We wash and mow large solar parks under contract, and hand brushes and separate mowers no longer keep up.
We need a ride-on tracked vehicle that washes solar panels as it drives along a row and mows the grass ahead of itself.

1. Twelve vehicles a year, built to order.
2. Tables are tilted 26° and washed from the aisle along their low edge, with their middle 1.5 m above the ground. The washed strip must be at least 1.4 m wide, with its middle anywhere from 2.2 to 3.8 m from the vehicle's centre line.
3. It washes on either side without turning round. On a 5° side slope 3.0 m of reach is enough.
4. The restoring moment stays at least 1.5 times the overturning moment, even with no water aboard.
5. It carries 1,000 L of clean water and washes for an hour on it.
6. It mows at least 1.1 m wide in the same pass, follows the ground, moves 200 mm to each side and lifts 300 mm clear.
7. Mean ground pressure is at most 35 kPa fully laden. It turns on the spot on turf and travels at 6 km/h.
8. Gates allow 1.8 m of width. Our trailer takes 3,200 kg without water.
9. The driver is protected in a roll-over to ISO 3471. The washing gear must never reach the seat.
10. Nothing hard may touch the glass.
11. It works outdoors in dust, wet grass and spray. Diesel is the only energy on site.
12. Wearing and hydraulic parts should be stock items that a field mechanic can change.

The maker is a special-vehicle builder with the usual machine shop, fabrication and paint, and with suppliers for castings, forgings, mouldings, printed parts, springs, rubber, electronics and hydraulics.

# The design

I start with the glass, because it sets the boom, and the boom sets the weight and width of everything under it. A brush 780 mm across and 1,600 mm long lies along the slope. Its axis hangs 1,095 mm below the wrist. For the far strip the wrist must then stand about 3.15 m out and 1.29 m above the shoulder, which is 3.40 m away in a straight line. For the near strip the distance is 2.02 m.

**Reaching both ends of the table**

A mast on one side would be simple, but the vehicle would have to turn round for the other row. I put a slewing column on the centre line, with 220° of travel that runs from side to side over the tank. The actuator's own ends keep the boom out of the driver's sector.

The inner boom is 2,030 mm long and the outer 1,365 mm. With the elbow at its straightest, 46°, those two reach only 3.19 m, so the far strip is lost. A fixed outer boom of 1,965 mm reaches it, but at the near strip it pushes the inner boom to 98°, past upright. So the outer boom telescopes by 600 mm. It reaches 3.72 m when out, and at the near strip the inner boom stands at about 79°, inside its 85° limit.

The inner boom is 80 x 120 x 5 box section in S355. At the cylinder lug it carries about 7.7 kN m with the boom far out, or 7.7 × 10⁶ / 58,000 ≈ 130 MPa. The slider runs in an outer tube of 100 x 100 x 5 on eight greased acetal pads. The highest estimated pad load is 8.6 kN on 130 x 60 mm of flat less the key's hole, so about 1.2 MPa.

I estimate booms, wrist, head and held water at 350 kg. The axes then compare like this:

- Shoulder, 70 mm bore at 180 bar: 69 kN on a 283 mm lever gives 19.6 kN m at the far strip, against about 9.
- Elbow, 60/30 cylinder, pulling: 38 kN on 181 mm gives 6.9 kN m at its straightest, against about 4.8.
- Head tilt, helical actuator of 1,700 N m: 155 kg × 9.81 × 0.95 m × sin 26° is about 630 N m. Held out level, the head asks for 1,440.
- Slew, 3,000 N m: a 5° side slope asks for about 900 N m.

A cylinder and links at the wrist would be cheaper to replace, but they stand where the hoses pass. The rotary actuator brings its own bearings. The head swivels on a worm ring, which locks itself.

Every kilogram out there counts against tipping. The hood over the brush is therefore 2 mm aluminium. At about 2.8 m² it weighs 15 kg, where steel would weigh 44.

The column turns on a 110 mm kingpost in two bronze bushes, 400 mm apart between centres. About 10.4 kN m from the boom puts 26 kN on each bush and 80 MPa in the post. The post slides on keys in the rack actuator's pinion, so the actuator sees torque only.

**Standing still under a long arm**

The rollers' outer treads put the tipping line 625 mm from the middle. My group budget is 2,400 kg dry. For the ground, the hoop and the tipping sum I take a heavier vehicle, 3,860 kg laden, which is 2,760 kg without water and driver. With the tank empty and the mower floating, about 2,170 kg × 0.625 m resists an estimated 900 kg m from the boom and the mower shifted toward it. That is 1.5 with the brush axis 4.2 m out. At only 2,400 kg it would be 1,810 × 0.625 / 900, or about 1.25, so the limits must be set from the weighed vehicle. A moment limiter reads the joint sensors and deck slope and stops outward moves there. On 5° it stops them at 3.3 m.

The tracks are stock rubber, 300 mm wide on a 2,376 mm wheelbase: 37.9 kN / (2 × 0.3 × 2.376) = 26.6 kPa. Each 625 cm³ wheel motor gives 2,690 N m at 300 bar. I estimate 2,450 for turning on turf with a full tank, so that margin is thin. At 100 rpm, 16 teeth of 72 mm give 6.9 km/h. The tensioner's recoil spring is preloaded to 34 kN, against a greatest track pull of 2,950 / 0.183 = 16 kN, or 32 kN on the idler in reverse.

**Mowing in the same pass**

A single swinging arm would tip the mower through 44.5° over its lift. Two parallel links, 598 mm long, keep it level. It floats on its skids and roller to 100 mm below the tracks and lifts to 350 mm. Twenty hammers at 64 mm pitch cut 1,300 mm. The mower slides on two 70 mm rails, 250 mm each way. The rotor takes 55 N m at 3,050 rpm, or 17.6 kW, through a toothed belt.

The engine is a 30 kW diesel. The mower takes about 22 kW at its pump and the brush circuit about 5, which leaves some 3 kW for creeping along the row. Full boom speed, heavy mowing and a climb together will pull the engine down. It stays open whether the controller must then slow travel and boom, or a larger engine has to fit beside the seat.

**The driver's corner**

The hoop is 40 x 80 x 5 box section, bolted to 60 x 120 x 5 posts that go through the deck into the frame. ISO 3471 asks for 23 kN from the side, 76 kN from above and 18.5 kN fore or aft. The last puts 9.25 kN × 0.692 m = 6.4 kN m on each leg at its upper bolt. The plain leg turns plastic at 8.8 kN m. At the bolt hole, counting the welded sleeve's walls, I find 6.8. That is the tightest place I have found, so the sleeve welds matter.

**Twelve a year**

No tooling pays at this volume. Frames, booms and mower are laser-cut plate and sawn tube, welded, with pin holes reamed and boss seats finished afterwards. Covers are bent DC01 sheet, 1.5 and 2 mm. Round parts are turned. The water tank is 304 sheet, because clean water would rust mild steel and carry the rust to the nozzles. It holds 1.365 × 0.755 × 0.995 m = 1,025 L. Fourteen nozzles at 0.9 L/min use 12.6 L/min. Motors, pumps, bearings, belt and brush rings are catalogue items, and the cylinders are bought to length.

The boom's hoses curl round the front of the column with slack for the whole slew. They climb the inner boom under a cover and hang in a loop beside the telescope. The sensor lead crosses the elbow on its axis, so it only twists there.

We build the welded chassis first, then bolt on the track units, and add column, power unit and tanks. Mower, covers, seat and hoop follow, then the boom and a head built on the bench. Hoses and belly panels come last. For service the hood lid and door come off by hand knobs. The seat lifts away on its lid over battery and controller. Pads are shimmed after drawing their keys from outside.

**Check against the brief**

The model that follows doesn't yet have the position switches that guard the seat, nor the catalogue sprockets, rollers, pins and bushes. All of these must be made before its release. It has no ballast either; the scale decides on that.

- Twelve a year: the methods need no tooling; the shop hours per vehicle have to be worked out.
- Strip width: met, 1.6 m of brush for the 1.4 m asked.
- Strip from 2.2 to 3.8 m, on both sides: met by geometry (the far wrist needs 3.40 m and gets 3.72, and the near one takes 79° of the shoulder's 85°); the far end also needs the tipping margin below.
- Reach on 5°, and the 1.5 margin: to be tested. The limits of 3.3 and 4.2 m hold by estimate at 2,760 kg; a lighter vehicle needs shorter ones, or ballast. The reach asked for puts the brush axis 3.8 − 0.39 × sin 26° = 3.63 m out on the level, and no more than 3.0 m on 5°; if the weighed vehicle's limits fall short of these, ballast low in the hull must make up for it. The trailer still takes 2,760 kg.
- Water: met, 1,025 L and about 80 minutes against 1,000 L and an hour.
- Mowing: met, 1.3 m wide, 250 mm each way, 350 mm of lift, against 1.1 m, 200 and 300 mm; whether the power is enough to mow and wash together on a slope is to be tested. The tracks are 1.4 m across, so 50 mm at each edge runs on uncut grass. The mower follows the ground in height, to 100 mm below the tracks, but can't pitch or roll by itself; a trial on turf must show whether the hitch needs a pivot.
- Ground pressure and speed: met, 26.6 kPa of 35 and 6.9 km/h for 6. Turning on turf: to be tested; if the tracks stall, the wheel motors must grow.
- Width: met, about 1.6 m with hoses in a 1.8 m gate, the mower centred and the boom to the rear, its brush lengthwise.
- Mass: met by estimate, 2,400 to 2,760 kg of 3,200. The first vehicle goes on a scale.
- Roll-over: to be tested. The hoop's legs hold by calculation, but by only 6% at the bolt hole (6.4 against 6.8 kN m), so they need thicker walls there unless the sleeve welds are proved; and only a load test proves the whole structure.
- Seat: missed. The slew ends bar the driver's sector, and the controller guards a zone round seat and hoop, which is still to be tested. Even at those ends a swivelled brush can reach the seat, so position switches that bypass the controller must first cut the boom's movements toward it, and leave those away from it free; which joints carry them, and their settings, have to be worked out.
- Glass: the head is rigid and relies on three distance sensors to hold its height; to be tested before it goes near a customer's panels.
- Outdoor work and diesel: met in the choice of seals, stainless water parts and engine; endurance to be tested.
- Stock wearing and hydraulic parts: missed in part. Tracks, hammers, belt, bearings, brush rings, pumps and motors are stock. Sprockets, idlers, track rollers, pins, bushes, pads, skids and rubber skirts come from the shop, and some cylinders have strokes made to order. Sprockets, rollers, pins and bushes must become catalogue parts, with their seats redrawn to suit; the sprockets must fit the wheel motors' hubs as bought, and the rollers' treads must stand as far out as now, or the tipping line moves in. For the rest, will the buyer accept spares from our shelf?

The travelling height is still open: the boom may cross the tank only above 75°, so it travels with its elbow about 3.5 m up. Low branches and bridges need care. At the shoulder's limit of 85° the elbow stands 3.56 m up. The slider's tail can rise 0.49 m above it, and with the outer boom level the hoses before the wrist stand up to 0.58 m above it, which makes 4.14 m. A printed label, stuck on the dash before the driver and not drawn in the model, therefore reads 4.2 m, and on the move the outer boom must not point upward and the head must hang down. Tilted fully up from a level outer boom, a brush in line with it would reach 3.67 + (1.095 + 0.80 + 0.39) × sin 45°, or about 5.3 m. The controller has to bar such moves during travel, and a lower position for the trailer, whose bed adds to the height, must be found before release.

design.py (build123d, millimetres) builds the pieces and their assembly, and ends with product, the parts list, where each made piece names the folder of its shop programs. Part 1 of 8:

FILE: design.py
"""Solar Clean: a diesel-hydraulic crawler that washes solar panels with a brush on a boom, and mows ahead of itself."""

from math import acos, atan2, cos, degrees, dist, hypot, radians, sin, tan

from build123d import *

# x runs to the driver's left, y to the rear, z up; the origin lies on the ground under the slew axis.
# Bolts from M10 up are grade 10.9, and every bolt and set screw without a lock nut goes in with thread-locking compound.

# Tracks: 300 x 72 x 82 rubber tracks on 16-tooth sprockets
GAUGE, TRACK_W, LINK, LINKS, TEETH = 1100, 300, 72, 82, 16
TRACK_R, CARCASS, TREAD = 170, 28, 22
AXLE_Z = TRACK_R + CARCASS + TREAD
IDLER_Y = -1450
WHEELBASE = (LINKS - TEETH) * LINK / 2
SPROCKET_Y = IDLER_Y + WHEELBASE
FRAME_END = SPROCKET_Y - 200
ROLLER_D, ROLLER_L, ROLLER_PITCH, ROLLER_WAIST, ROLLER_GAP = 130, 150, 300, 72, 96
ROLLERS = [(-1170 + k * ROLLER_PITCH, AXLE_Z - TRACK_R + ROLLER_D / 2) for k in range(7)]
CARRIER_ROLLER = (-270, AXLE_Z + TRACK_R - ROLLER_D / 2)
FRAME_GAP, FRAME_T, FRAME_TOP = 158, 8, 290
FRAME_OUT = FRAME_GAP / 2 + FRAME_T
YOKE_GAP, YOKE_BACK_Y, BRIDGE_T, ABUTMENT_Y, ABUTMENT_T = 136, -1260, 25, -790, 25
YOKE_H, IDLER_L, IDLER_HUB_D, GUIDE_BAR, GUIDE_PLAY = 68, 128, 78, (10, 270, 16), 0.4
IDLER_RIM, IDLER_DISC_T = (40, 12), 12  # the rim runs between the track's horns with 3 to each side, as the rollers do
FORK_RIB_W, FORK_RIB_T, FORK_RIB_YS = 52, 8, (-1505, -1290, -1150, -970)
TOP_L, TOP_T, TOP_Z, TOP_YS = 880, 4, 278, (-1220, -200)
GREASE_Y, GREASE_SCREWS = -870, 140
MOTOR_PLATE_T, MOTOR_PCD, SPROCKET_PCD, SPROCKET_T = 20, 200, 210, 20
MOTOR_NOSE, MOTOR_RIB_T, MOTOR_RIB_Z = 330, 10, 59
OUTRIGGER_YS, OUTRIGGER_Z, OUTRIGGER_H, OUTRIGGER_BOLTS, FLANGE_T = (-1020, 230), 230, 80, (164, 76), 16
OUTRIGGER_W, OUTRIGGER_WALL, FRAME_WEB_DEPTHS, TENSIONER_GAP = 120, 6, (148, 92), 112
BEARING_30206, CONE_W, CUP_W, SHAFT_SEAL = (30, 62, 17.25), 16, 14, (40, 62, 7)  # ISO 355, DIN 3760
BEARING_DEPTH, BEARING_SHOULDER_D = 9, 54
BEARING_SHIM, END_PLAY = (30, 42, 0.5), 0.06  # DIN 988
COLLAR_L = (FRAME_GAP - ROLLER_L - END_PLAY) / 2 + BEARING_DEPTH

# Chassis
HALF_W, DECK_Z, DECK_T, FRONT_Y, REAR_Y = 708, 560, 4, -1750, 1240
UNDER_DECK = DECK_Z - DECK_T
RAIL_X, RAIL_T, BELLY_Z, NOTCH_Y, NOTCH_Z = 370, 6, 165, 790, 330
RAIL_IN = RAIL_X - RAIL_T
HOOP_BULKHEAD_Y, COLUMN_BULKHEAD_Y, DOUBLER = -566, -230, (20, 96, 114)
BULKHEAD_YS, BULKHEAD_T, CROSS_YS = sorted((*OUTRIGGER_YS, HOOP_BULKHEAD_Y, COLUMN_BULKHEAD_Y)), 12, (-1720, -1340, OUTRIGGER_YS[0], 520, 1190)
SILL_W, SILL_H, CROSS_H = 40, 80, 60
BELLY_YS, BELLY_L, BELLY_SCREWS, BELLY_LUG_T, SUMP_DRAIN = (-1340, -525, 290), 810, (650, 520), 6, (340, -1240)
BED_T, BED_HALF = 16, (375, 240)
ENGINE = Vector(410, -960, 790)  # crank axis at the flywheel housing's face
ENGINE_FEET = [(x, y) for x in (-165, 165) for y in (-55, -420)]  # under the flywheel housing and the front of the block
PUMP_YS, PUMP_FLANGE_T, PUMP_REST_Y, PUMP_REST_T = (0, 260, 420), 14, 320, 6  # a fifth mount under the pumps: each of the five carries 400 to 480 N
BEARER_T, MOUNT_H = 12, 40
EARTH = (ENGINE.X + ENGINE_FEET[0][0], -1200, DECK_Z + BEARER_T)  # the chassis' earth point, left bare of paint
COOLER_Y, COOLER_FEET = -1615, 500
HOSE_WELL = (255, -720)
TANK_PLACES, TANK_BOLTS = ((-560, -190), (560, -90)), (200, 456)  # fuel, oil
TANK_W, TANK_L, TANK_H, TANK_T, NECK_Y, DIP_TUBES = 240, 400, 440, 3, -110, ((0, 40), (0, 130))
SUCTION, SUCTION_D, TANK_DRAIN = (-66, 62), 42, (0, -150)
FILTER_XS, FILTER_Z, FILTER_BOLTS, FILTER_PAD_T = (-58, 58), 380, 92, 12  # on the oil tank's back
WATER_Y, WATER_W, WATER_L, WATER_H, WATER_T, BAFFLE_T = 820, 1370, 760, 995, 2.5, 2  # holds 1,025 L
WATER_BOLTS, WATER_OUTLET, WATER_NECK = [(x, y) for x in (-520, 0, 520) for y in (-400, 400)], (-150, -160), (0, -170)
BANK, BANK_BOLTS = (-555, 215), (150, 290)
HULL_YS, STRAINER_X, ACCUMULATOR_X = {"Service block": -720, "Water pump": 400}, -200, 70
HULL_Z, HULL_BOLTS, BAFFLE_H = 440, 200, 760
HORN_Y, HORN_FOOT_T, HORN_DROP = HULL_YS["Water pump"] + HULL_BOLTS / 2, 10, 70  # on the left rail, before a window
BATTERY_L, BATTERY_W, BATTERY_H = 278, 175, 172  # DIN L3, without its poles
BATTERY, STRAP_SCREWS, STRAP_T, CONTROLLER, CONTROLLER_SCREWS = (-282, -1090), 190, 8, (-365, -810), (150, 180)
BOARD, BOARD_SIZE, BOARD_CORNER, BOARD_SCREWS, STANDOFF_H = (30, -770), (120, 160), 4, (108, 148), 15
FUSE_BOX, FUSE_BOX_FLOOR, FUSE_BOX_FEET, FUSE_LID_SCREWS, FUSE_LID_T = (150, 200, 96), 7, (110, 224), (132, 182), 4
GLANDS = [(y, z) for z in (52, 78) for y in (-64, -32, 0, 32, 64)]
BOARD_Z, ISOLATOR = DECK_Z + FUSE_BOX_FLOOR + STANDOFF_H, (-965, 660)
LOOM_HOLE, FRONT_HOLES, SEAT_HOLE = (-250, -935), [(x, -1720) for x in (-250, 250)], (-282, -920)
GROMMETS = {"loom": 66, "deck": 36, "sheet": 30, "post": 24}  # their holes
PLUGS = {"plus": (8, -66), "minus": (-20, -66), "return": (-44, -66), "valves": (0, 1), "lamps": (50, -36), "seat": (-47, 68), "logic": (-24, 68), "key": (11, 68), "stop": (30, 68)}  # pin 1
SIGNAL_PINS, SIGNAL_PITCH = {"seat": 2, "key": 3, "stop": 4, "logic": 7}, 3  # each plug fits its own socket only
LEVEL_SENSOR, LEVEL_SCREWS, LEVEL_H = (200, -310), 56, 6

# Covers and driver's station
SKIN, SKIN_R, LAP_Z, COVER_SCREW_Z, UPSTAND_SCREW_Z = 2, 3, 520, 536, 577
GRILLE_T, HOOD_T = 1.5, 1.5
NOSE_Y, NOSE_HALF, NOSE_Z, KNEE_Z, RAKE, SLOPE, EAVE, ROOF_HALF, DASH_Y = -1900, 560, 300, 740, 27, 320, 236, 545, -1690
BROW_Y, BROW_Z = NOSE_Y + SLOPE * sin(radians(RAKE)), KNEE_Z + SLOPE * cos(radians(RAKE))
EAVE_Y, EAVE_Z = NOSE_Y + EAVE * sin(radians(RAKE)), KNEE_Z + EAVE * cos(radians(RAKE))
HEADLAMP_X, HEADLAMP_Z, HEADLAMP_SCREWS = 355, 678, 168
COWL_SCREWS = [(y, 505) for y in (-1735, -1707)]
COWL_GRILLE_SCREWS = [(x, v) for x in (-250, 0, 250) for v in (35, 232)]
VENT_SCREWS, REFLECTOR = [(60, 500), (150, 500), (150, 850)], (110, 435)
HOOD_X, HOOD_Y, HOOD_Z, HOOD_R = 127, (-1687, -400), 1233, 180
HOOD_SCREW_YS = (-1600, -900, -422)
HOOD_LID, HOOD_DOOR, DOOR_LAP = ((190, 480), (-1650, -660)), ((-1560, -720), (640, 1000)), 36  # their openings
DASH_STAY_XS, DASH_STAY_T, DASH_SCREW_X, DASH_SCREW_YS = (-528, 30), 4, 22, (-1660, -1560)
HOOD_GRILLE_SCREWS = [(195, 1035), (395, 1035), (600, 1035), (195, 1212), (395, 1212), (565, 1212)]
LOCKER_X, LOCKER_Y, LOCKER_Z, LOCKER_SCREW_YS = -402, (-437, 397), 1128, (-390, 330)
LOCKER_MOUTH, LOCKER_MOUTH_Z, LOCKER_WALL_SCREW_YS = (-220, 365), 1060, (-390, 381)  # in its inner wall
LOCKER_GRILLE_SCREWS = [(y, z) for y in (-405, 330) for z in (680, 990)]
BOX_Y, BOX_Z, BOX_R, BOX_SCREW_YS = (400, 1240), 1718, 160, (470, 820, 1140)
BOX_GRILLE_SCREWS = [(x, z) for x in (-515, -195, 130, 515) for z in (1350, 1615)]
HATCH_HALF, KNOBS = 490, [(x, 450) for x in (-455, 455)]
SEAT_X, SEAT_BOX_Y, SEAT_BOX_HALF, SEAT_Z, SEAT_Y, SEAT_BOLTS = -282, (-1235, -675), 200, 780, -980, (280, 320)
SEAT_SCREWS = [(SEAT_X + x, y) for x in (-160, 160) for y in (SEAT_BOX_Y[0] - 22, SEAT_BOX_Y[1] + 22)]
SEAT_BOX_T, SEAT_LID_LAP, SEAT_LID_BOLTS = 3, 45, [(x, SEAT_Z - 28) for x in (-150, 150)]
STAND, STAND_H, STICKS, STICK_SCREWS = 80, 425, [(SEAT_X + x, -1080) for x in (-272, 272)], 46
CONSOLE, CONSOLE_TILT, STOP_BUTTON, KEY_SWITCH, DISPLAY = Vector(52, -1390, 1150), 25, (-72, -58), (-150, -50), (-140, 35)
THROTTLE, KEYPAD, KEYPAD_SCREWS = (-72, 45), (5, 0), 132
GRAB_Y, GRAB_D, GRAB_R = -1718, 30, 60
GRAB_RAIL = [(-528, BROW_Z + SKIN), (-528, 1125), (-455, 1250), (-55, 1250), (30, 1125), (30, BROW_Z + SKIN)]
POST_W, POST_DEPTH, POST_WALL, POST_FOOT = 60, 120, 5, UNDER_DECK - SILL_H
POST_Y = HOOP_BULKHEAD_Y + BULKHEAD_T / 2 + POST_DEPTH / 2
HOOP_HALF = SEAT_X + HALF_W - SILL_W - POST_W / 2  # the outer post lies against the sill
POSTS = [(SEAT_X + s * HOOP_HALF, POST_Y) for s in (-1, 1)]
HOOP_FOOT, HOOP_TOP, HOOP_R, HOOP_TUBE = 1430, 2220, 120, (40, 80, 5)
HOOP_Y = POST_Y - POST_DEPTH / 2 - HOOP_TUBE[1] / 2
HOOP_BOLT_ZS, POST_TOP, HOOP_SLEEVE, POST_OUTLET_Z = (1460, 1528), 1565, 21.3, 1380
SHEAR_WALL_T, SHEAR_WALL_Z, HOOP_BEAM_WALL, POST_RIB_T = 3, 1100, 6, 8
WALL_RIB, WALL_RIB_ZS = (20, 3), (700, 830, 960)
LAMP_XS = [(k - 1.5) * 152 for k in range(4)]
STAND_HOLES = [*STICKS, (CONSOLE.X, CONSOLE.Y)]
STAND_OUTLET, EXHAUST = 200, (-650, 1010)
STALK_Z, STALK_OUT, STALK_H, STALK_D = 2057, 103, 265, 20

# Slew column
PEDESTAL_D, PEDESTAL_PILOT, PEDESTAL_Z, KINGPOST_D, SLEW_BUSH_D, THRUST_T = 146, 142, (470, 930), 110, 122, 6
COLLAR_D, COLLAR_R, COLUMN_HOLE = 140, 5, 160
PEDESTAL_FLANGE, PEDESTAL_BOLTS, ACTUATOR_BOLTS = 340, 280, (200, 170)
COLLAR_Z = PEDESTAL_Z[1] + THRUST_T
TURRET_Z, TURRET_T = COLLAR_Z + 25, 20
PINION_D, PINION_Z, PINION_FLOAT = 95, (340, 460), 3
SLEW_KEY, SLEW_KEY_FLOOR = (25, 14, 110), PINION_D / 2 - 9
GUIDE_Z, GUIDE_D, GUIDE_R, GUIDE_X = 1230, 10, 30, (-45, -235)

# Boom: each link is drawn along x from its pivot, with z toward its back
SHOULDER_Z, INNER_L, OUTER_L, OUTER_AXIS = 1540, 2030, 1365, 110
SLEW, ELEVATION, ELBOW, SLOPE_ANGLE, SWIVEL = -15, 70.5, 96, 26, 21
INNER_TUBE, INNER_AXIS, INNER_END, INNER_CHEEK_T = (80, 120, 5), 35, 70, 6
BOOM_CAP_T, BOOM_CAP_RECESS, BOOM_CAP_DRAIN = 4, 5, 6
FORK_GAP, FORK_T, LUG_GAP, LUG_T, LOW_LUG, HIGH_LUG = 100, 12, 40, 10, 45, 55
MAIN_PIN, PIN, PIN_PLAY, PIN_FLAT, KEEPER_T, KEEPER_REACH = 40, 30, 0.06, 5, 6, {40: 48, 30: 42}
BOSS_D, BOSS_L, BUSH_WALL, BUSH_FLANGE, BUSH_PLAY = 70, 92, 4, 3.5, 0.12
SHOULDER_BASE = (150, 1160)
SHOULDER_EYE = (870, INNER_AXIS - INNER_TUBE[1] / 2 - LOW_LUG)
ELBOW_BASE = (1050, INNER_AXIS + INNER_TUBE[1] / 2 + HIGH_LUG)
LEVER = (-290, -50)
SLEEVE, SLEEVE_X, SLIDER, SLIDER_TAIL, TUBE_WALL, PAD_XS = 100, (-200, 830), 80, -470, 5, (200, 765)
PAD_D, PAD_THREAD, PAD_BOSS_D, PAD_TAKE_UP = 32, 36, 50, 2
PAD_L, PAD_T, PAD_SHIM_T, GREASE_HOLE = 130, 4, 0.8, 8  # pad and shim leave 0.2 of play on each face
SLEEVE_COVER, SLEEVE_COVER_X, SLEEVE_COVER_SCREWS, SLEEVE_GREASE_HOLE = (100, 56, 12), 560, 70, 20
TELESCOPE_Z, TELESCOPE_X, TELESCOPE_STROKE = OUTER_AXIS + SLEEVE / 2 + LOW_LUG, (-90, 900), 600
HOSE_COVER_X, HOSE_POST_XS, HOSE_POST_L = (600, 1460), (700, 1360), 66
SLEEVE_CLAMP_X, SLIDER_CLAMP_X, SLIDER_CLAMP_ANGLE, WRIST_VALVE_X = 600, 975, 105, 1110
CLAMP_H, CLAMP_BORES, CLAMP_PLATE_T = 82, 46, 3
TILT_FOOT, TILT_PLATE_T, TILT_BOLTS, TILT_HALF, TILT_PCD = 85, 12, 112, 85, 72
SLIDER_NOSE = OUTER_L - TILT_FOOT - TILT_PLATE_T
SHIM_T, YOKE_CAP_T, TILT_DOWEL, STOP_R, STOP_W = 1, 3, 16, 128, 40
YOKE_HALF = TILT_HALF + SHIM_T
YOKE_DROP, YOKE_T, SWIVEL_H, SWIVEL_BOLTS, RING_BOLTS = 205, 12, 85, (170, 100), (90, 124)
SHOULDER_RANGE, ELBOW_RANGE, TILT_RANGE, SWIVEL_RANGE = (-5, 85), (46, 166), (-15, 135), (0, 180)
SLEW_RANGE = (-20, 200)  # from side to side over the tank; the actuator's ends keep the boom out of the driver's sector
INNER_SENSOR, OUTER_SENSOR, YOKE_SENSOR = (420, INNER_AXIS), (-110, 45), (0, -140)

# Washing head, drawn about the wrist: x along the brush, z up
HEAD_TOP = -YOKE_DROP - YOKE_T - SWIVEL_H
BEAM, CARRIER_HALF, HANGER_XS = 80, 490, (-470, -400, 400, 470)
CARRIER_Z, BEAM_Z, BRUSH_Z = HEAD_TOP - YOKE_T - BEAM / 2, -545, -1095
HEAD_HALF, ARM_T, HANGER_T, END_T = 850, 8, 6, 3
CROSS_ROD, ROD_LEVER, STAY_KNEE, STAY_FOOT, STAY_T = (-200, -410), 130, (-265, -850), (-205, -1040), 6
BRUSH_D, RING_W, RINGS, CORE_D, CORE_WALL, HUB_NOSE = 780, 80, 20, 100, 5, 42
CORE_HALF = RINGS * RING_W / 2
CANOPY_R, CANOPY_ROLL, CANOPY_HEM = 500, 8, 40
CANOPY_HALF = HEAD_HALF - END_T
END_RIB, END_RIB_R, LEVER_TIE = (190, 16), 405, (16, 4)
SKIRT_T, SKIRT_SCREW_XS = 3, [(k - 3.5) * 230 for k in range(8)]
CANOPY_BOLTS = [(y, z) for y in (-1, 1) for y, z in ((y * 255, 45), (y * 130, 225))]
SPRAY_D, SPRAY_BARS, NOZZLE_XS = 21.3, ((523, 22), (470, 93)), [(k - 3) * 235 for k in range(7)]  # bars: radius, angle ahead of the top
SPRAY_INLET_X, FRONT_SENSOR, SENSOR_SCREWS, BAR_LUG_XS = 770, (-548, 0), 36, (-590, -120, 590)
SENSOR, SENSOR_X = (545, 130), 550  # the two behind the canopy look down 250 inside the bristles' ends
HUB_PCD, HUB_PILOT, HUB_FLANGE = 72, 50, (90, 8)
F205_BOLTS, F208_BOLTS, SAE_A_PILOT, SAE_A_BOLTS, SAE_B_BOLTS = 70, 102, 82.55, 106.4, 146  # UCF205, UCF208, SAE J744
SAE_A_HOLE, SAE_B_HOLE, MOTOR_FLANGE_T, MOTOR_NECK = 11.1, 14.3, 18, 78  # SAE J744: for M10 and M12
FLANGE_UNITS = {25: (95, F205_BOLTS, 12, 27, 35.7, 34.1), 40: (130, F208_BOLTS, 16, 36, 51.2, 49.2)}  # side, bolts, holes, housing, overall height, inner ring

# Mower hitch: a parallelogram with the cylinders on its diagonal
HITCH_GAP, HITCH_FOOT, HITCH_RISE, HITCH_REACH, HITCH_LIFT = 300, (-1830, 300), 290, 590, 100
HITCH_TOP = (HITCH_FOOT[0], HITCH_FOOT[1] + HITCH_RISE)
CARRIAGE_FOOT = (HITCH_FOOT[0] - HITCH_REACH, HITCH_FOOT[1] + HITCH_LIFT)
CARRIAGE_TOP = (CARRIAGE_FOOT[0], CARRIAGE_FOOT[1] + HITCH_RISE)
LINK_L, LINK_ANGLE, LINK_ARM_X, LINK_BOSS_D = hypot(HITCH_REACH, HITCH_LIFT), degrees(atan2(HITCH_LIFT, HITCH_REACH)), 50, 54
LIFT_EYE, LIFT_RANGE = 50, (-28, 16.5)  # floats to 100 below the tracks, and lifts to 350 above the ground
LONG_BOSS, SHORT_BOSS = HITCH_GAP - 2 * BUSH_FLANGE - 1, HITCH_GAP - 2 * (LIFT_EYE + BUSH_FLANGE) - 2
LINK_SEAT_L = 40
SHIFT_RAIL, SHIFT_YS, SHIFT_Z, SHIFT_HALF, SLIDE_HALF, SLIDE_PAD_X = 70, (-2735, -2585), 607, 660, 175, 100
SHIFT_SLEEVE = SHIFT_RAIL + 4 * TUBE_WALL
SHIFT, SHIFT_STROKE, SHIFT_PIN, STOP_X = -40, 500, (-618, 765), 632
POST_FOOT_T, POST_SCREWS = 6, [(x, -2792) for x in (-630, -570)]
FOOT_SCREWS = [(s * x, y) for s in (1, -1) for x, y in POST_SCREWS]

# Mower, drawn on its own centre line
MOWER_HALF, MOWER_T, SHELL_T, SHELL_R, MOWER_FRONT, MOWER_FOOT = 690, 10, 4, 170, -3090, 194
ROTOR, ROTOR_D, ROTOR_WALL, ROTOR_HALF, HAMMER_R, PIVOT_R = (-2810, 358), 101.6, 6, 665, 150, 78
HAMMER_PITCH, HAMMER_GAP, HAMMER_LUG_T = 64, 40, 8
HAMMER_ANGLES = (30, 180, 345, 150, 285, 120, 255, 60, 195, 0)  # from the rotor's middle to the drive end
SHELL_TOP = ROTOR[1] + SHELL_R
SHELL_LIP, LIP_SLOPE, FLAP_T, FLAP_Y = (-2972, 414), 15, 3, -3078
FLAP_SCREW_XS, CURTAIN_SCREW_XS, CURTAIN_SCREW_Z, CURTAIN_T = (-620, -210, 210, 620), [(k - 3.5) * 185 for k in range(8)], 352, 5
REAR_ROLLER, REAR_ROLLER_D, REAR_ROLLER_WALL, REAR_ROLLER_HALF = (-2565, 245), 114.3, 4, 675
SKID_Y, SKID_BOLTS, CUT_STEP = -2850, [(y, 238) for y in (-150, 150)], 24  # a cut of 20 or 44
SKID_W, SKID_T, SKID_TOP, SOLE_Z = 62, 5, 282, REAR_ROLLER[1] - REAR_ROLLER_D / 2
SKID_FLAT, SKID_RAMPS, SKID_RAKE = (-130, 160), (150, 40), 30  # the sole turns up in front and behind
SIDE_NOSE_Z, SIDE_BROW, SIDE_CAP = 264, [(-3060, 408), (-2985, 432)], (36, 5)
ROLLER_PLATE_T, ROLLER_PLATE_BOLTS = 12, [(REAR_ROLLER[0] + y, 316) for y in (-30, 30)]
# Carbon-cord belt 8MGT-896-36 on pulleys of 40 teeth: it pulls 1,080 N at the rotor's 17.6 kW, and is sold for over twice that, as a flail's shocks ask
BELT_CENTRES, BELT_ANGLE, BELT_W, PULLEY_TEETH, PULLEY_D, PULLEY_X, PULLEY_W, PULLEY_KEY = 288, 29, 36, 40, 100.3, 753, 40, 32
BELT_SLOT = (-8, 2)  # the motor slides in to take the belt and out to tension it
MOWER_MOTOR = (ROTOR[0] + BELT_CENTRES * cos(radians(BELT_ANGLE)), ROTOR[1] + BELT_CENTRES * sin(radians(BELT_ANGLE)))
GUARD_DEPTH, GUARD_R, GUARD_POSTS = 96, (100, 70), (115, 190)

X, Y, Z = Vector(1, 0, 0), Vector(0, 1, 0), Vector(0, 0, 1)
SIDES = (-1, 1)
PITCH = {3: 0.5, 4: 0.7, 5: 0.8, 6: 1, 8: 1.25, 10: 1.5, 12: 1.75, 16: 2, 36: 1.5}
CLEAR = {5: 5.5, 6: 6.6, 8: 9, 10: 11, 12: 13.5, 14: 15.5, 16: 17.5}
WELD_NUT_HOLE, RIVET_HOLE = 10.5, {6: 9, 8: 11, 12: 16}
TAPPING_CLEAR, TAPPING_PILOT = 5.3, 3.8
THREADS = {}  # the threads of the bought units, by piece


# ---------------------------------------------------------------- sketch and feature helpers


def polar(r, angle, centre=(0, 0)):
    return centre[0] + r * cos(radians(angle)), centre[1] + r * sin(radians(angle))


def circle_of(pcd, count, start=0, centre=(0, 0)):
    return [polar(pcd / 2, start + k * 360 / count, centre) for k in range(count)]


def corners_of(w, h, centre=(0, 0)):
    return [(centre[0] + a * w / 2, centre[1] + b * h / 2) for a in SIDES for b in SIDES]


def joined(runs):
    """A face from runs of one point (a corner) or three (an arc), joined by straight lines."""
    edges = []
    for run, following in zip(runs, runs[1:] + runs[:1]):
        if len(run) == 3:
            edges.append(Edge.make_three_point_arc(*run))
        if (following[0] - run[-1]).length > 1e-6:
            edges.append(Edge.make_line(run[-1], following[0]))
    face = Face(Wire(edges))
    return face if face.normal_at().Z > 0 else -face


def outline(*corners):
    """A face through corners (x, y) or (x, y, fillet radius)."""
    points, runs = [Vector(*c[:2]) for c in corners], []
    for k, (corner, p) in enumerate(zip(corners, points)):
        r = corner[2] if len(corner) > 2 else 0
        back, on = (points[k - 1] - p).normalized(), (points[(k + 1) % len(points)] - p).normalized()
        half = radians(back.get_angle(on)) / 2
        runs.append([p + back * r / tan(half), p + (back + on).normalized() * (r / sin(half) - r), p + on * r / tan(half)] if r else [p])
    return joined(runs)


def panel(x0, x1, y0, y1, r=0):
    return outline((x0, y0, r), (x1, y0, r), (x1, y1, r), (x0, y1, r))


def around(*discs):
    """A face whose rim runs anticlockwise round discs (x, y, radius); radius 0 is a sharp corner."""
    normals = [degrees(atan2(b[1] - a[1], b[0] - a[0]) - acos((a[2] - b[2]) / dist(a[:2], b[:2]))) for a, b in zip(discs, discs[1:] + discs[:1])]
    runs = []
    for k, (x, y, r) in enumerate(discs):
        sweep = (normals[k] - normals[k - 1]) % 360
        runs.append([Vector(*polar(r, normals[k - 1] + sweep * f, (x, y))) for f in ((0, 0.5, 1) if r else (0,))])
    return joined(runs)


def strip(t, *corners):
    """The section of a bent sheet: corners (x, y, inside radius) lie on one face, and the metal is t to the left of their run."""
    points, near, far = [Vector(*c[:2]) for c in corners], [], []
    ways = [(b - a).normalized() for a, b in zip(points, points[1:])]
    for corner, p, a, b in zip(corners, points, ways[:1] + ways, ways + ways[-1:]):
        q = p + Z.cross(a + b) * (t / (1 + a.dot(b)))
        r = corner[2] if len(corner) > 2 else 0
        metal_inside = a.cross(b).Z * t > 0
        near.append((p.X, p.Y, r and r + abs(t) * metal_inside))
        far.append((q.X, q.Y, r and r + abs(t) * (not metal_inside)))
    return outline(*near, *far[::-1])


def half_section(*corners):
    """The profile (radius, z) of a turned piece."""
    return Plane.XZ * outline(*corners)


def holes(d, *points):
    with Locations(*points):
        Circle(d / 2, mode=Mode.SUBTRACT)


def windows(*faces):
    add(list(faces), mode=Mode.SUBTRACT)


def slot(a, b, width):
    return around((*a, width / 2), (*b, width / 2))


def air_slots(x0, x1, y0, y1, columns, width=4, pitch=16):
    step = (x1 - x0) / columns
    return [slot((x0 + step * i + 7, y), (x0 + step * (i + 1) - 7, y), width) for i in range(columns) for y in range(y0, y1 + 1, pitch)]


def box_section(w, h, wall):
    RectangleRounded(w, h, 2 * wall)
    RectangleRounded(w - 2 * wall, h - 2 * wall, wall, mode=Mode.SUBTRACT)


def boss(d, points, way, length, mode=Mode.ADD):
    add([Solid.make_cylinder(d / 2, length, Plane(Vector(p), z_dir=way)) for p in points], mode=mode)


def drill(d, points, way, depth):
    boss(d, points, way, depth, Mode.SUBTRACT)


def thread(d, points, way, length, male=False):
    """Cuts tapped holes or adds studs, and lists them."""
    boss(d, points, way, length, Mode.ADD if male else Mode.SUBTRACT)
    return [{"male": male, "d": d, "pitch": PITCH[d], "from": tuple(Vector(p)), "to": tuple(Vector(p) + way * length)} for p in points]


def block(xs, ys, zs, r=0, mode=Mode.ADD):
    box = Solid.make_box(xs[1] - xs[0], ys[1] - ys[0], zs[1] - zs[0], Plane((xs[0], ys[0], zs[0])))
    add(box.fillet(r, box.edges()) if r else box, mode=mode)


def pierce(plane, faces, depth):
    """Cuts outlines that are drawn on a plane through depth to each side of it."""
    extrude([plane * face for face in faces], depth, both=True, mode=Mode.SUBTRACT)


def on_x(x, points):
    return [(x, y, z) for y, z in points]


def on_y(y, points):
    return [(x, y, z) for x, z in points]


def on_z(z, points):
    return [(x, y, z) for x, y in points]


def make_box_tube(w, h, wall, length):
    """A plain length of box section along x, about its middle."""
    with BuildPart() as part:
        with BuildSketch(Plane.YZ):
            box_section(w, h, wall)
        extrude(amount=length / 2, both=True)
    return part.part


def make_round_tube(d, wall, length):
    with BuildPart() as part:
        with BuildSketch():
            Circle(d / 2)
            Circle(d / 2 - wall, mode=Mode.SUBTRACT)
        extrude(amount=length)
    return part.part


# ---------------------------------------------------------------- running gear


def make_track():
    """Rubber track with staggered bars, guide horns and a window for each sprocket tooth; steel cores left in the rubber"""
    straight, turn = (LINKS - TEETH) // 2, 360 / TEETH

    def station(k):
        half, k = divmod(k, LINKS / 2)
        along, bent = min(k, straight) * LINK, max(k - straight, 0) * turn
        return Pos(0, WHEELBASE / 2) * Rot(180 * half, 0, 0) * Pos(0, along - WHEELBASE / 2) * Rot(bent, 0, 0)

    bar = Solid.make_box(TRACK_W / 2 - 16, 34, TREAD + 6, Plane((16, -17, -AXLE_Z)))
    horn = Solid.make_box(22, 28, 28, Plane((23, -14, -TRACK_R - 4)))
    window = Solid.make_box(24, 42, CARCASS + 12, Plane((-12, -21, -TRACK_R - CARCASS - 4)))
    with BuildPart() as part:
        with BuildSketch(Plane.YZ):
            add(slot((0, 0), (WHEELBASE, 0), 2 * (TRACK_R + CARCASS)))
            windows(slot((0, 0), (WHEELBASE, 0), 2 * TRACK_R))
        extrude(amount=TRACK_W / 2, both=True)
        add([station(k + half / 2) * Rot(0, 0, 180 * half) * bar for k in range(LINKS) for half in (0, 1)] + [station(k + 0.5) * Rot(0, 0, a) * horn for k in range(LINKS) for a in (0, 180)])
        add([station(k) * window for k in range(LINKS)], mode=Mode.SUBTRACT)
    return part.part


def make_track_plate():
    """Side of a track frame: a slot that clears the idler's bolt, windows for grease and mud, and a lug for the carrier roller."""
    (y, z), nose = CARRIER_ROLLER, IDLER_Y - 70
    with BuildPart() as part:
        with BuildSketch(Plane.YZ):
            add(outline((nose, 160, 10), (-1260, 84, 60), (FRAME_END - 60, 84, 40), (FRAME_END, 140, 20), (FRAME_END, FRAME_TOP, 10), (y + 110, FRAME_TOP, 40), (y, z + 45, 40), (y - 110, FRAME_TOP, 40), (-1380, FRAME_TOP, 60), (nose, 278, 10)))
            windows(slot((nose - 20, AXLE_Z), (IDLER_Y + 60, AXLE_Z), 32), slot((GREASE_Y - 25, AXLE_Z), (GREASE_Y + 25, AXLE_Z), 50))
            windows(*[slot((y0, 208), (y1, 208), 86) for y0, y1 in ((-660, -470), (-320, -210), (-70, 70))])
            holes(CLEAR[16], *ROLLERS, CARRIER_ROLLER)
            holes(6, *[(GREASE_Y + s * GREASE_SCREWS / 2, AXLE_Z) for s in SIDES])
        extrude(amount=FRAME_T / 2, both=True)
    return part.part


def make_track_top():
    """One lies before the carrier roller and one behind it."""
    with BuildPart() as part:
        with BuildSketch():
            add(panel(-FRAME_GAP / 2, FRAME_GAP / 2, 0, TOP_L))
        extrude(amount=TOP_T)
    return part.part


def make_fork_rib():
    """Two on each track plate make a channel of the idler's fork, and run back to the outrigger; x points away from the plate"""
    nose, front, back, tail = FORK_RIB_YS
    with BuildPart() as part:
        with BuildSketch():
            add(outline((0, nose), (12, nose), (FORK_RIB_W, front, 60), (FORK_RIB_W, back, 60), (16, tail), (0, tail)))
        extrude(amount=FORK_RIB_T / 2, both=True)
    return part.part


def make_guide_bar():
    """Each idler arm slides between two of them, which carry the idler's load."""
    with BuildPart() as part:
        Box(*GUIDE_BAR)
    return part.part


def make_abutment():
    """One takes the tensioner's thrust; a second ties the frame's sides at the motor plate."""
    with BuildPart() as part:
        with BuildSketch(Plane.XZ):
            add(panel(-FRAME_GAP / 2, FRAME_GAP / 2, -YOKE_H / 2, TOP_Z - AXLE_Z))
            holes(CLEAR[16], (0, 0))
        extrude(amount=-ABUTMENT_T)
    return part.part


def make_frame_web(depth, gap=0):
    """Carries an outrigger's wall on across the track frame, under its top; the front ones cradle the tensioner"""
    with BuildPart() as part:
        with BuildSketch(Plane.XZ):
            add(panel(-FRAME_GAP / 2, FRAME_GAP / 2, -depth, 0))
            if gap:
                windows(slot((0, AXLE_Z - TOP_Z), (0, 0), gap))
        extrude(amount=OUTRIGGER_WALL / 2, both=True)
    return part.part


def make_motor_plate():
    with BuildPart() as part:
        with BuildSketch(Plane.YZ):
            add(around((0, 0, 128), (6 - MOTOR_NOSE, 64, 6), (6 - MOTOR_NOSE, -64, 6)))
            holes(171, (0, 0))
            holes(CLEAR[12], *circle_of(MOTOR_PCD, 8, 22.5))
        extrude(amount=MOTOR_PLATE_T / 2, both=True)
    return part.part


def make_motor_rib():
    """Two of them make a channel of the motor plate and run on along the frame; x points inboard."""
    step = SPROCKET_Y - MOTOR_NOSE
    with BuildPart() as part:
        with BuildSketch():
            add(outline((0, 380), (10, 380), (72, step, 60), (72, FRAME_END + 30, 40), (34, SPROCKET_Y - 74), (MOTOR_PLATE_T, SPROCKET_Y - 74), (MOTOR_PLATE_T, step), (0, step)))
        extrude(amount=MOTOR_RIB_T / 2, both=True)
    return part.part


def make_outrigger():
    return make_box_tube(OUTRIGGER_W, OUTRIGGER_H, OUTRIGGER_WALL, GAUGE / 2 - FRAME_OUT - RAIL_X - FLANGE_T)


def make_outrigger_flange():
    with BuildPart() as part:
        with BuildSketch(Plane.YZ):
            RectangleRounded(210, 120, 15)
            holes(16, *corners_of(*OUTRIGGER_BOLTS))
            holes(40, (0, 0))
        extrude(amount=FLANGE_T / 2, both=True)
    return part.part


def make_grease_cover():
    with BuildPart() as part:
        with BuildSketch(Plane.YZ):
            SlotOverall(GREASE_SCREWS + 36, 74)
            holes(CLEAR[6], *[(s * GREASE_SCREWS / 2, 0) for s in SIDES])
        extrude(amount=1.5, both=True)
    return part.part


def cup_shoulder(length):
    return length / 2 - BEARING_DEPTH - BEARING_30206[2]


def bearing_seats(length):
    """The bore of a roller or hub: at each end a shouldered N7 seat for a bearing's cup and its seal."""
    end, seat = length / 2, BEARING_30206[1] / 2 - 0.015
    upper = [(seat + 0.7, end), (seat, end - 0.7), (seat, cup_shoulder(length)), (BEARING_SHOULDER_D / 2, cup_shoulder(length))]
    return upper + [(r, -z) for r, z in upper[::-1]]


def make_track_roller():
    """Its two treads run outside the track's horns, which sets the tipping line 625 from the middle."""
    rim, end, waist, gap = ROLLER_D / 2, ROLLER_L / 2, ROLLER_WAIST / 2, ROLLER_GAP / 2
    with BuildPart() as part:
        revolve(half_section((rim - 2, -end), (rim, 2 - end), (rim, -gap), (waist, -gap, 3), (waist, gap, 3), (rim, gap), (rim, end - 2), (rim - 2, end), *bearing_seats(ROLLER_L)), Axis.Z)
    return part.part


def axle_shoulder(hub):
    return (hub + END_PLAY) / 2 - BEARING_DEPTH - CONE_W - BEARING_SHIM[2]


def make_bearing_shim():
    """Lies between a cone and the axle's shoulder. Each wheel's shims are chosen on a dial gauge, from 0.4 to 1 in steps of 0.05,
    so that it has 0.03 to 0.1 of end play when its bolts are tight."""
    bore, outside, t = BEARING_SHIM
    with BuildPart() as part:
        with BuildSketch():
            Circle(outside / 2)
            holes(bore + 0.1, (0, 0))
        extrude(amount=t)
    return part.part


def make_axle(gap, hub):
    """Fixed axle with k6 seats for two cones, which stop on shims at its shoulders. It is 1 shorter than its fork, and tapped M16 at both ends."""
    seat, shoulder, end = BEARING_30206[0] / 2 + 0.005, axle_shoulder(hub), gap / 2 - 0.5
    with BuildPart() as part:
        revolve(half_section((0, -end), (seat - 0.7, -end), (seat, 0.7 - end), (seat, -shoulder), (18, -shoulder), (18, shoulder), (seat, shoulder), (seat, end - 0.7), (seat - 0.7, end), (0, end)), Axis.Z)
        for s in SIDES:
            drill(16, [(0, 0, s * end)], -s * Z, 32)
    return part.part


def make_axle_collar():
    """The axle's bolt clamps it between fork and cone, and the seal runs on it; it is faced to suit the welded fork."""
    bore, r = BEARING_30206[0] / 2 + 0.05, SHAFT_SEAL[0] / 2
    with BuildPart() as part:
        revolve(half_section((bore + 0.5, 0), (r, 0), (r, COLLAR_L - 0.8), (r - 0.8, COLLAR_L), (bore, COLLAR_L), (bore, 0.5)), Axis.Z)
    return part.part


def make_roller_axle():
    return make_axle(FRAME_GAP, ROLLER_L)


def make_idler_axle():
    return make_axle(YOKE_GAP, IDLER_L)


def make_idler_hub():
    r, end = IDLER_HUB_D / 2, IDLER_L / 2
    with BuildPart() as part:
        revolve(half_section((r - 1, -end), (r, 1 - end), (r, end - 1), (r - 1, end), *bearing_seats(IDLER_L)), Axis.Z)
    return part.part


def make_idler_disc():
    with BuildPart() as part:
        with BuildSketch():
            Circle(TRACK_R - IDLER_RIM[1] - 0.1)
            holes(IDLER_HUB_D + 0.3, (0, 0))
            holes(62, *circle_of(216, 6))
        extrude(amount=IDLER_DISC_T / 2, both=True)
    return part.part


def make_idler_rim():
    """Flat bar, rolled to a ring and welded round the disc."""
    w, t = IDLER_RIM
    with BuildPart() as part:
        with BuildSketch():
            Circle(TRACK_R)
            Circle(TRACK_R - t, mode=Mode.SUBTRACT)
        extrude(amount=w / 2, both=True)
    return part.part


def make_idler_arm():
    half = YOKE_H / 2
    with BuildPart() as part:
        with BuildSketch(Plane.YZ):
            add(outline((-half, -half, 10), (YOKE_BACK_Y - IDLER_Y, -half), (YOKE_BACK_Y - IDLER_Y, half), (-half, half, 10)))
            holes(CLEAR[16], (0, 0))
        extrude(amount=5, both=True)
    return part.part


def make_idler_bridge():
    with BuildPart() as part:
        with BuildSketch(Plane.XZ):
            Rectangle(YOKE_GAP + 10, YOKE_H)
            holes(16, (0, 0))
        extrude(amount=-BRIDGE_T)
    return part.part


def make_sprocket():
    with BuildPart() as part:
        with BuildSketch():
            Circle(TRACK_R)
            with PolarLocations(TRACK_R, TEETH):
                add(outline((-5, -17), (22, -7.5, 4), (22, 7.5, 4), (-5, 17)))
            holes(180.4, (0, 0))
            holes(CLEAR[12] + 0.5, *circle_of(SPROCKET_PCD, 8))
        extrude(amount=SPROCKET_T / 2, both=True)
    return part.part


def make_track_motor():
    """Fixed part of the wheel motor; z points outward from its mounting face."""
    with BuildPart() as part:
        revolve(half_section((0, -128), (75, -128), (85, -118), (85, 0), (115, 0), (115, 20), (50, 20), (50, 120), (0, 120)), Axis.Z)
        boss(32, on_z(-128, circle_of(80, 2)), -Z, 20)
        THREADS["Track motor"] = thread(12, on_z(0, circle_of(MOTOR_PCD, 8, 22.5)), Z, 20)
    return part.part


def make_track_hub():
    face = FRAME_OUT - SPROCKET_T / 2
    with BuildPart() as part:
        revolve(half_section((50.05, 20.5), (100, 20.5), (100, face - 22), (120, face - 22), (120, face), (90, face), (90, 160), (78, 172), (30, 172), (30, 168), (0, 168), (0, 120.5), (50.05, 120.5)), Axis.Z)
        THREADS["Track hub"] = thread(12, on_z(face, circle_of(SPROCKET_PCD, 8)), -Z, 22)
    return part.part


def make_tensioner():
    """Grease ram behind a caged recoil spring, whose preload is more than twice the track's greatest pull; z points to the rear."""
    length = ABUTMENT_Y - YOKE_BACK_Y - BRIDGE_T
    coils = [p for z in range(18, 300, 32) for p in ((30, z), (52, z + 5), (52, z + 22), (30, z + 27))]
    with BuildPart() as part:
        revolve(half_section((0, 0), (32, 0), (52, 8), (52, 14), (30, 14), *coils, (30, 305), (52, 305), (52, 320), (35, 320), (35, 355), (22, 355), (22, length - 50), (32, length - 50), (32, length), (0, length)), Axis.Z)
        boss(14, [(-48, 0, 338)], X, 96)
        THREADS["Tensioner"] = thread(16, [(0, 0, 0)], -Z, BRIDGE_T, male=True) + thread(16, [(0, 0, length)], -Z, 30)
    return part.part


def make_bearing_cup():
    """Stands on its shoulder at z = 0."""
    r = BEARING_30206[1] / 2
    with BuildPart() as part:
        revolve(half_section((24.6, 0), (r, 0), (r, CUP_W), (28.1, CUP_W)), Axis.Z)
    return part.part


def make_bearing_cone():
    """Cone, cage and rollers drawn as one"""
    bore, _, top = BEARING_30206
    with BuildPart() as part:
        revolve(half_section((bore / 2, top - CONE_W), (24.85, top - CONE_W), (28.05, CUP_W), (22, top), (bore / 2, top)), Axis.Z)
    return part.part


def make_shaft_seal():
    """Its two lips are drawn as one"""
    bore, outside, width = SHAFT_SEAL
    with BuildPart() as part:
        revolve(half_section((bore / 2, 1), (bore / 2 + 3, 0), (outside / 2, 0), (outside / 2, width), (bore / 2 + 3, width), (bore / 2, width - 2)), Axis.Z)
    return part.part


# ---------------------------------------------------------------- chassis


def make_chassis_rail():
    """Side of the hull, cut away at the rear for the wheel motor."""
    with BuildPart() as part:
        with BuildSketch(Plane.YZ):
            add(outline((FRONT_Y, BELLY_Z), (NOTCH_Y - 70, BELLY_Z, 20), (NOTCH_Y + 40, NOTCH_Z, 40), (REAR_Y - RAIL_T, NOTCH_Z), (REAR_Y - RAIL_T, UNDER_DECK), (FRONT_Y, UNDER_DECK)))
            windows(*[slot((y0, 320), (y1, 320), 150) for y0, y1 in ((-1570, -1250), (-810, -700), (-440, -350), (-90, 20), (450, 620))])
            holes(CLEAR[16], *[p for y in OUTRIGGER_YS for p in corners_of(*OUTRIGGER_BOLTS, (y, OUTRIGGER_Z))])
            holes(RIVET_HOLE[8], *[(y + s * HULL_BOLTS / 2, HULL_Z) for y in HULL_YS.values() for s in SIDES])
            holes(40, (-1180, 500))
        extrude(amount=RAIL_T / 2, both=True)
    return part.part


def make_bulkhead():
    with BuildPart() as part:
        with BuildSketch(Plane.XZ):
            add(panel(-RAIL_IN, RAIL_IN, BELLY_Z + 10, UNDER_DECK))
            windows(panel(-300, 300, 235, 495, 60))
        extrude(amount=BULKHEAD_T / 2, both=True)
    return part.part


def make_rail_doubler():
    """Lies inside the rail and takes two outrigger bolts to the bulkhead, which stands at y = 0"""
    t, length, height = DOUBLER
    with BuildPart() as part:
        with BuildSketch(Plane.YZ):
            add(outline((BULKHEAD_T / 2, -height / 2), (BULKHEAD_T / 2 + length, -height / 2, 20), (BULKHEAD_T / 2 + length, height / 2, 20), (BULKHEAD_T / 2, height / 2)))
            holes(CLEAR[16], *corners_of(*OUTRIGGER_BOLTS)[2:])
        extrude(amount=t / 2, both=True)
    return part.part


def make_nose_plate():
    with BuildPart() as part:
        with BuildSketch(Plane.XZ):
            add(panel(-RAIL_X - 8, RAIL_X + 8, BELLY_Z, HITCH_TOP[1] + 50, 10))
            windows(panel(-110, 110, 370, 520, 30), panel(-330, -210, 370, 520, 30), panel(210, 330, 370, 520, 30))
        extrude(amount=8)
    return part.part


def make_nose_beam():
    """Carries the thrust of the hitch's lower link out to the rails"""
    return make_box_tube(60, 80, 5, 2 * RAIL_IN)


def make_post_rib():
    """One laps each side of the inner post's foot, and takes its moment to two bulkheads"""
    front, back = HOOP_BULKHEAD_Y + BULKHEAD_T / 2, COLUMN_BULKHEAD_Y - BULKHEAD_T / 2
    with BuildPart() as part:
        with BuildSketch(Plane.YZ):
            add(outline((front, POST_FOOT), (front + POST_DEPTH + 60, POST_FOOT), (back, UNDER_DECK - CROSS_H), (back, UNDER_DECK), (front, UNDER_DECK)))
        extrude(amount=POST_RIB_T / 2, both=True)
    return part.part


def make_hoop_beam():
    """Runs from the outer post's foot to the rail, and takes the post's fore-and-aft moment there in torsion"""
    return make_box_tube(POST_DEPTH, SILL_H, HOOP_BEAM_WALL, HALF_W - SILL_W - POST_W - RAIL_X)


def make_tail_plate():
    with BuildPart() as part:
        with BuildSketch(Plane.XZ):
            add(panel(-RAIL_X - 8, RAIL_X + 8, NOTCH_Z - 8, UNDER_DECK, 4))
            windows(slot((-30, 400), (30, 400), 50))
            holes(RIVET_HOLE[8], *circle_of(HULL_BOLTS, 2, 0, (STRAINER_X, HULL_Z)))
        extrude(amount=RAIL_T)
    return part.part


def dash_screws():
    return [(x + DASH_SCREW_X, y) for x in DASH_STAY_XS for y in DASH_SCREW_YS]


def deck_screws():
    """The M8 screws that go into rivet nuts in the deck."""
    tanks = [p for centre in TANK_PLACES for p in corners_of(*TANK_BOLTS, centre)] + [(x, WATER_Y + y) for x, y in WATER_BOLTS]
    return tanks + corners_of(*BANK_BOLTS, BANK) + SEAT_SCREWS + dash_screws() + circle_of(COOLER_FEET, 2, 0, (ENGINE.X, COOLER_Y)) + circle_of(STRAP_SCREWS, 2, 90, BATTERY)


def make_deck():
    with BuildPart() as part:
        with BuildSketch():
            add(panel(8 - HALF_W, HALF_W - 8, FRONT_Y, REAR_Y))
            windows(panel(HOSE_WELL[0] - 85, HOSE_WELL[0] + 85, HOSE_WELL[1] - 220, HOSE_WELL[1] + 250, 30), panel(-300, 300, 760, 1140, 60), panel(-340, -200, 250, 380, 30), panel(200, 340, 250, 380, 30))
            windows(*[panel(s * 410, s * 630, 575, 1135, 50) for s in SIDES], *[panel(x - 80, x + 80, y - 185, y + 150, 40) for x, y in TANK_PLACES])
            with Locations(*POSTS):
                RectangleRounded(POST_W + 0.2, POST_DEPTH + 0.2, 2 * POST_WALL, mode=Mode.SUBTRACT)
            holes(COLUMN_HOLE, (0, 0))
            holes(40, SUMP_DRAIN)
            holes(60, (WATER_OUTLET[0], WATER_Y + WATER_OUTLET[1]))
            holes(GROMMETS["loom"], LOOM_HOLE)
            holes(GROMMETS["deck"], *FRONT_HOLES, *STAND_HOLES)
            holes(CLEAR[16], *corners_of(*ACTUATOR_BOLTS), *pedestal_bolts())
            holes(RIVET_HOLE[8], *deck_screws())
            holes(5, *corners_of(*CONTROLLER_SCREWS, CONTROLLER), *corners_of(*FUSE_BOX_FEET, BOARD))
            holes(6, *circle_of(LEVEL_SCREWS, 2, 0, LEVEL_SENSOR))
        extrude(amount=-DECK_T)
    return part.part


def sill_screws(side):
    return [(y, COVER_SCREW_Z) for y in (HOOD_SCREW_YS if side > 0 else LOCKER_SCREW_YS) + BOX_SCREW_YS] + COWL_SCREWS


def make_sill(side):
    with BuildPart() as part:
        with BuildSketch(Plane.XZ.offset(-FRONT_Y)):
            box_section(SILL_W, SILL_H, 3)
        extrude(amount=FRONT_Y - REAR_Y)
        drill(RIVET_HOLE[6], [(side * SILL_W / 2, y, z - UNDER_DECK + SILL_H / 2) for y, z in sill_screws(side)], -side * X, 5)
    return part.part

def make_left_sill():
    return make_sill(1)


def make_right_sill():
    return make_sill(-1)


def make_deck_bearer():
    return make_box_tube(40, CROSS_H, 3, HALF_W - SILL_W - RAIL_X)


def make_grommet(hole, sheet):
    """Its groove takes a sheet that lies below z = 0."""
    r = hole / 2
    with BuildPart() as part:
        revolve(half_section((r - 3, 2.5, 1), (r + 3, 2.5, 2), (r + 3, 0), (r, 0), (r, -sheet), (r + 1.2, -sheet), (r - 1, -sheet - 3), (r - 3, -sheet - 3)), Axis.Z)
    return part.part


def make_column_bed():
    """Reaches over both rails and two bulkheads, which take the boom's moment."""
    with BuildPart() as part:
        with BuildSketch():
            RectangleRounded(2 * BED_HALF[0], 2 * BED_HALF[1], 20)
            holes(COLUMN_HOLE, (0, 0))
            holes(16, *pedestal_bolts(), *corners_of(*ACTUATOR_BOLTS))
        extrude(amount=BED_T)
    return part.part
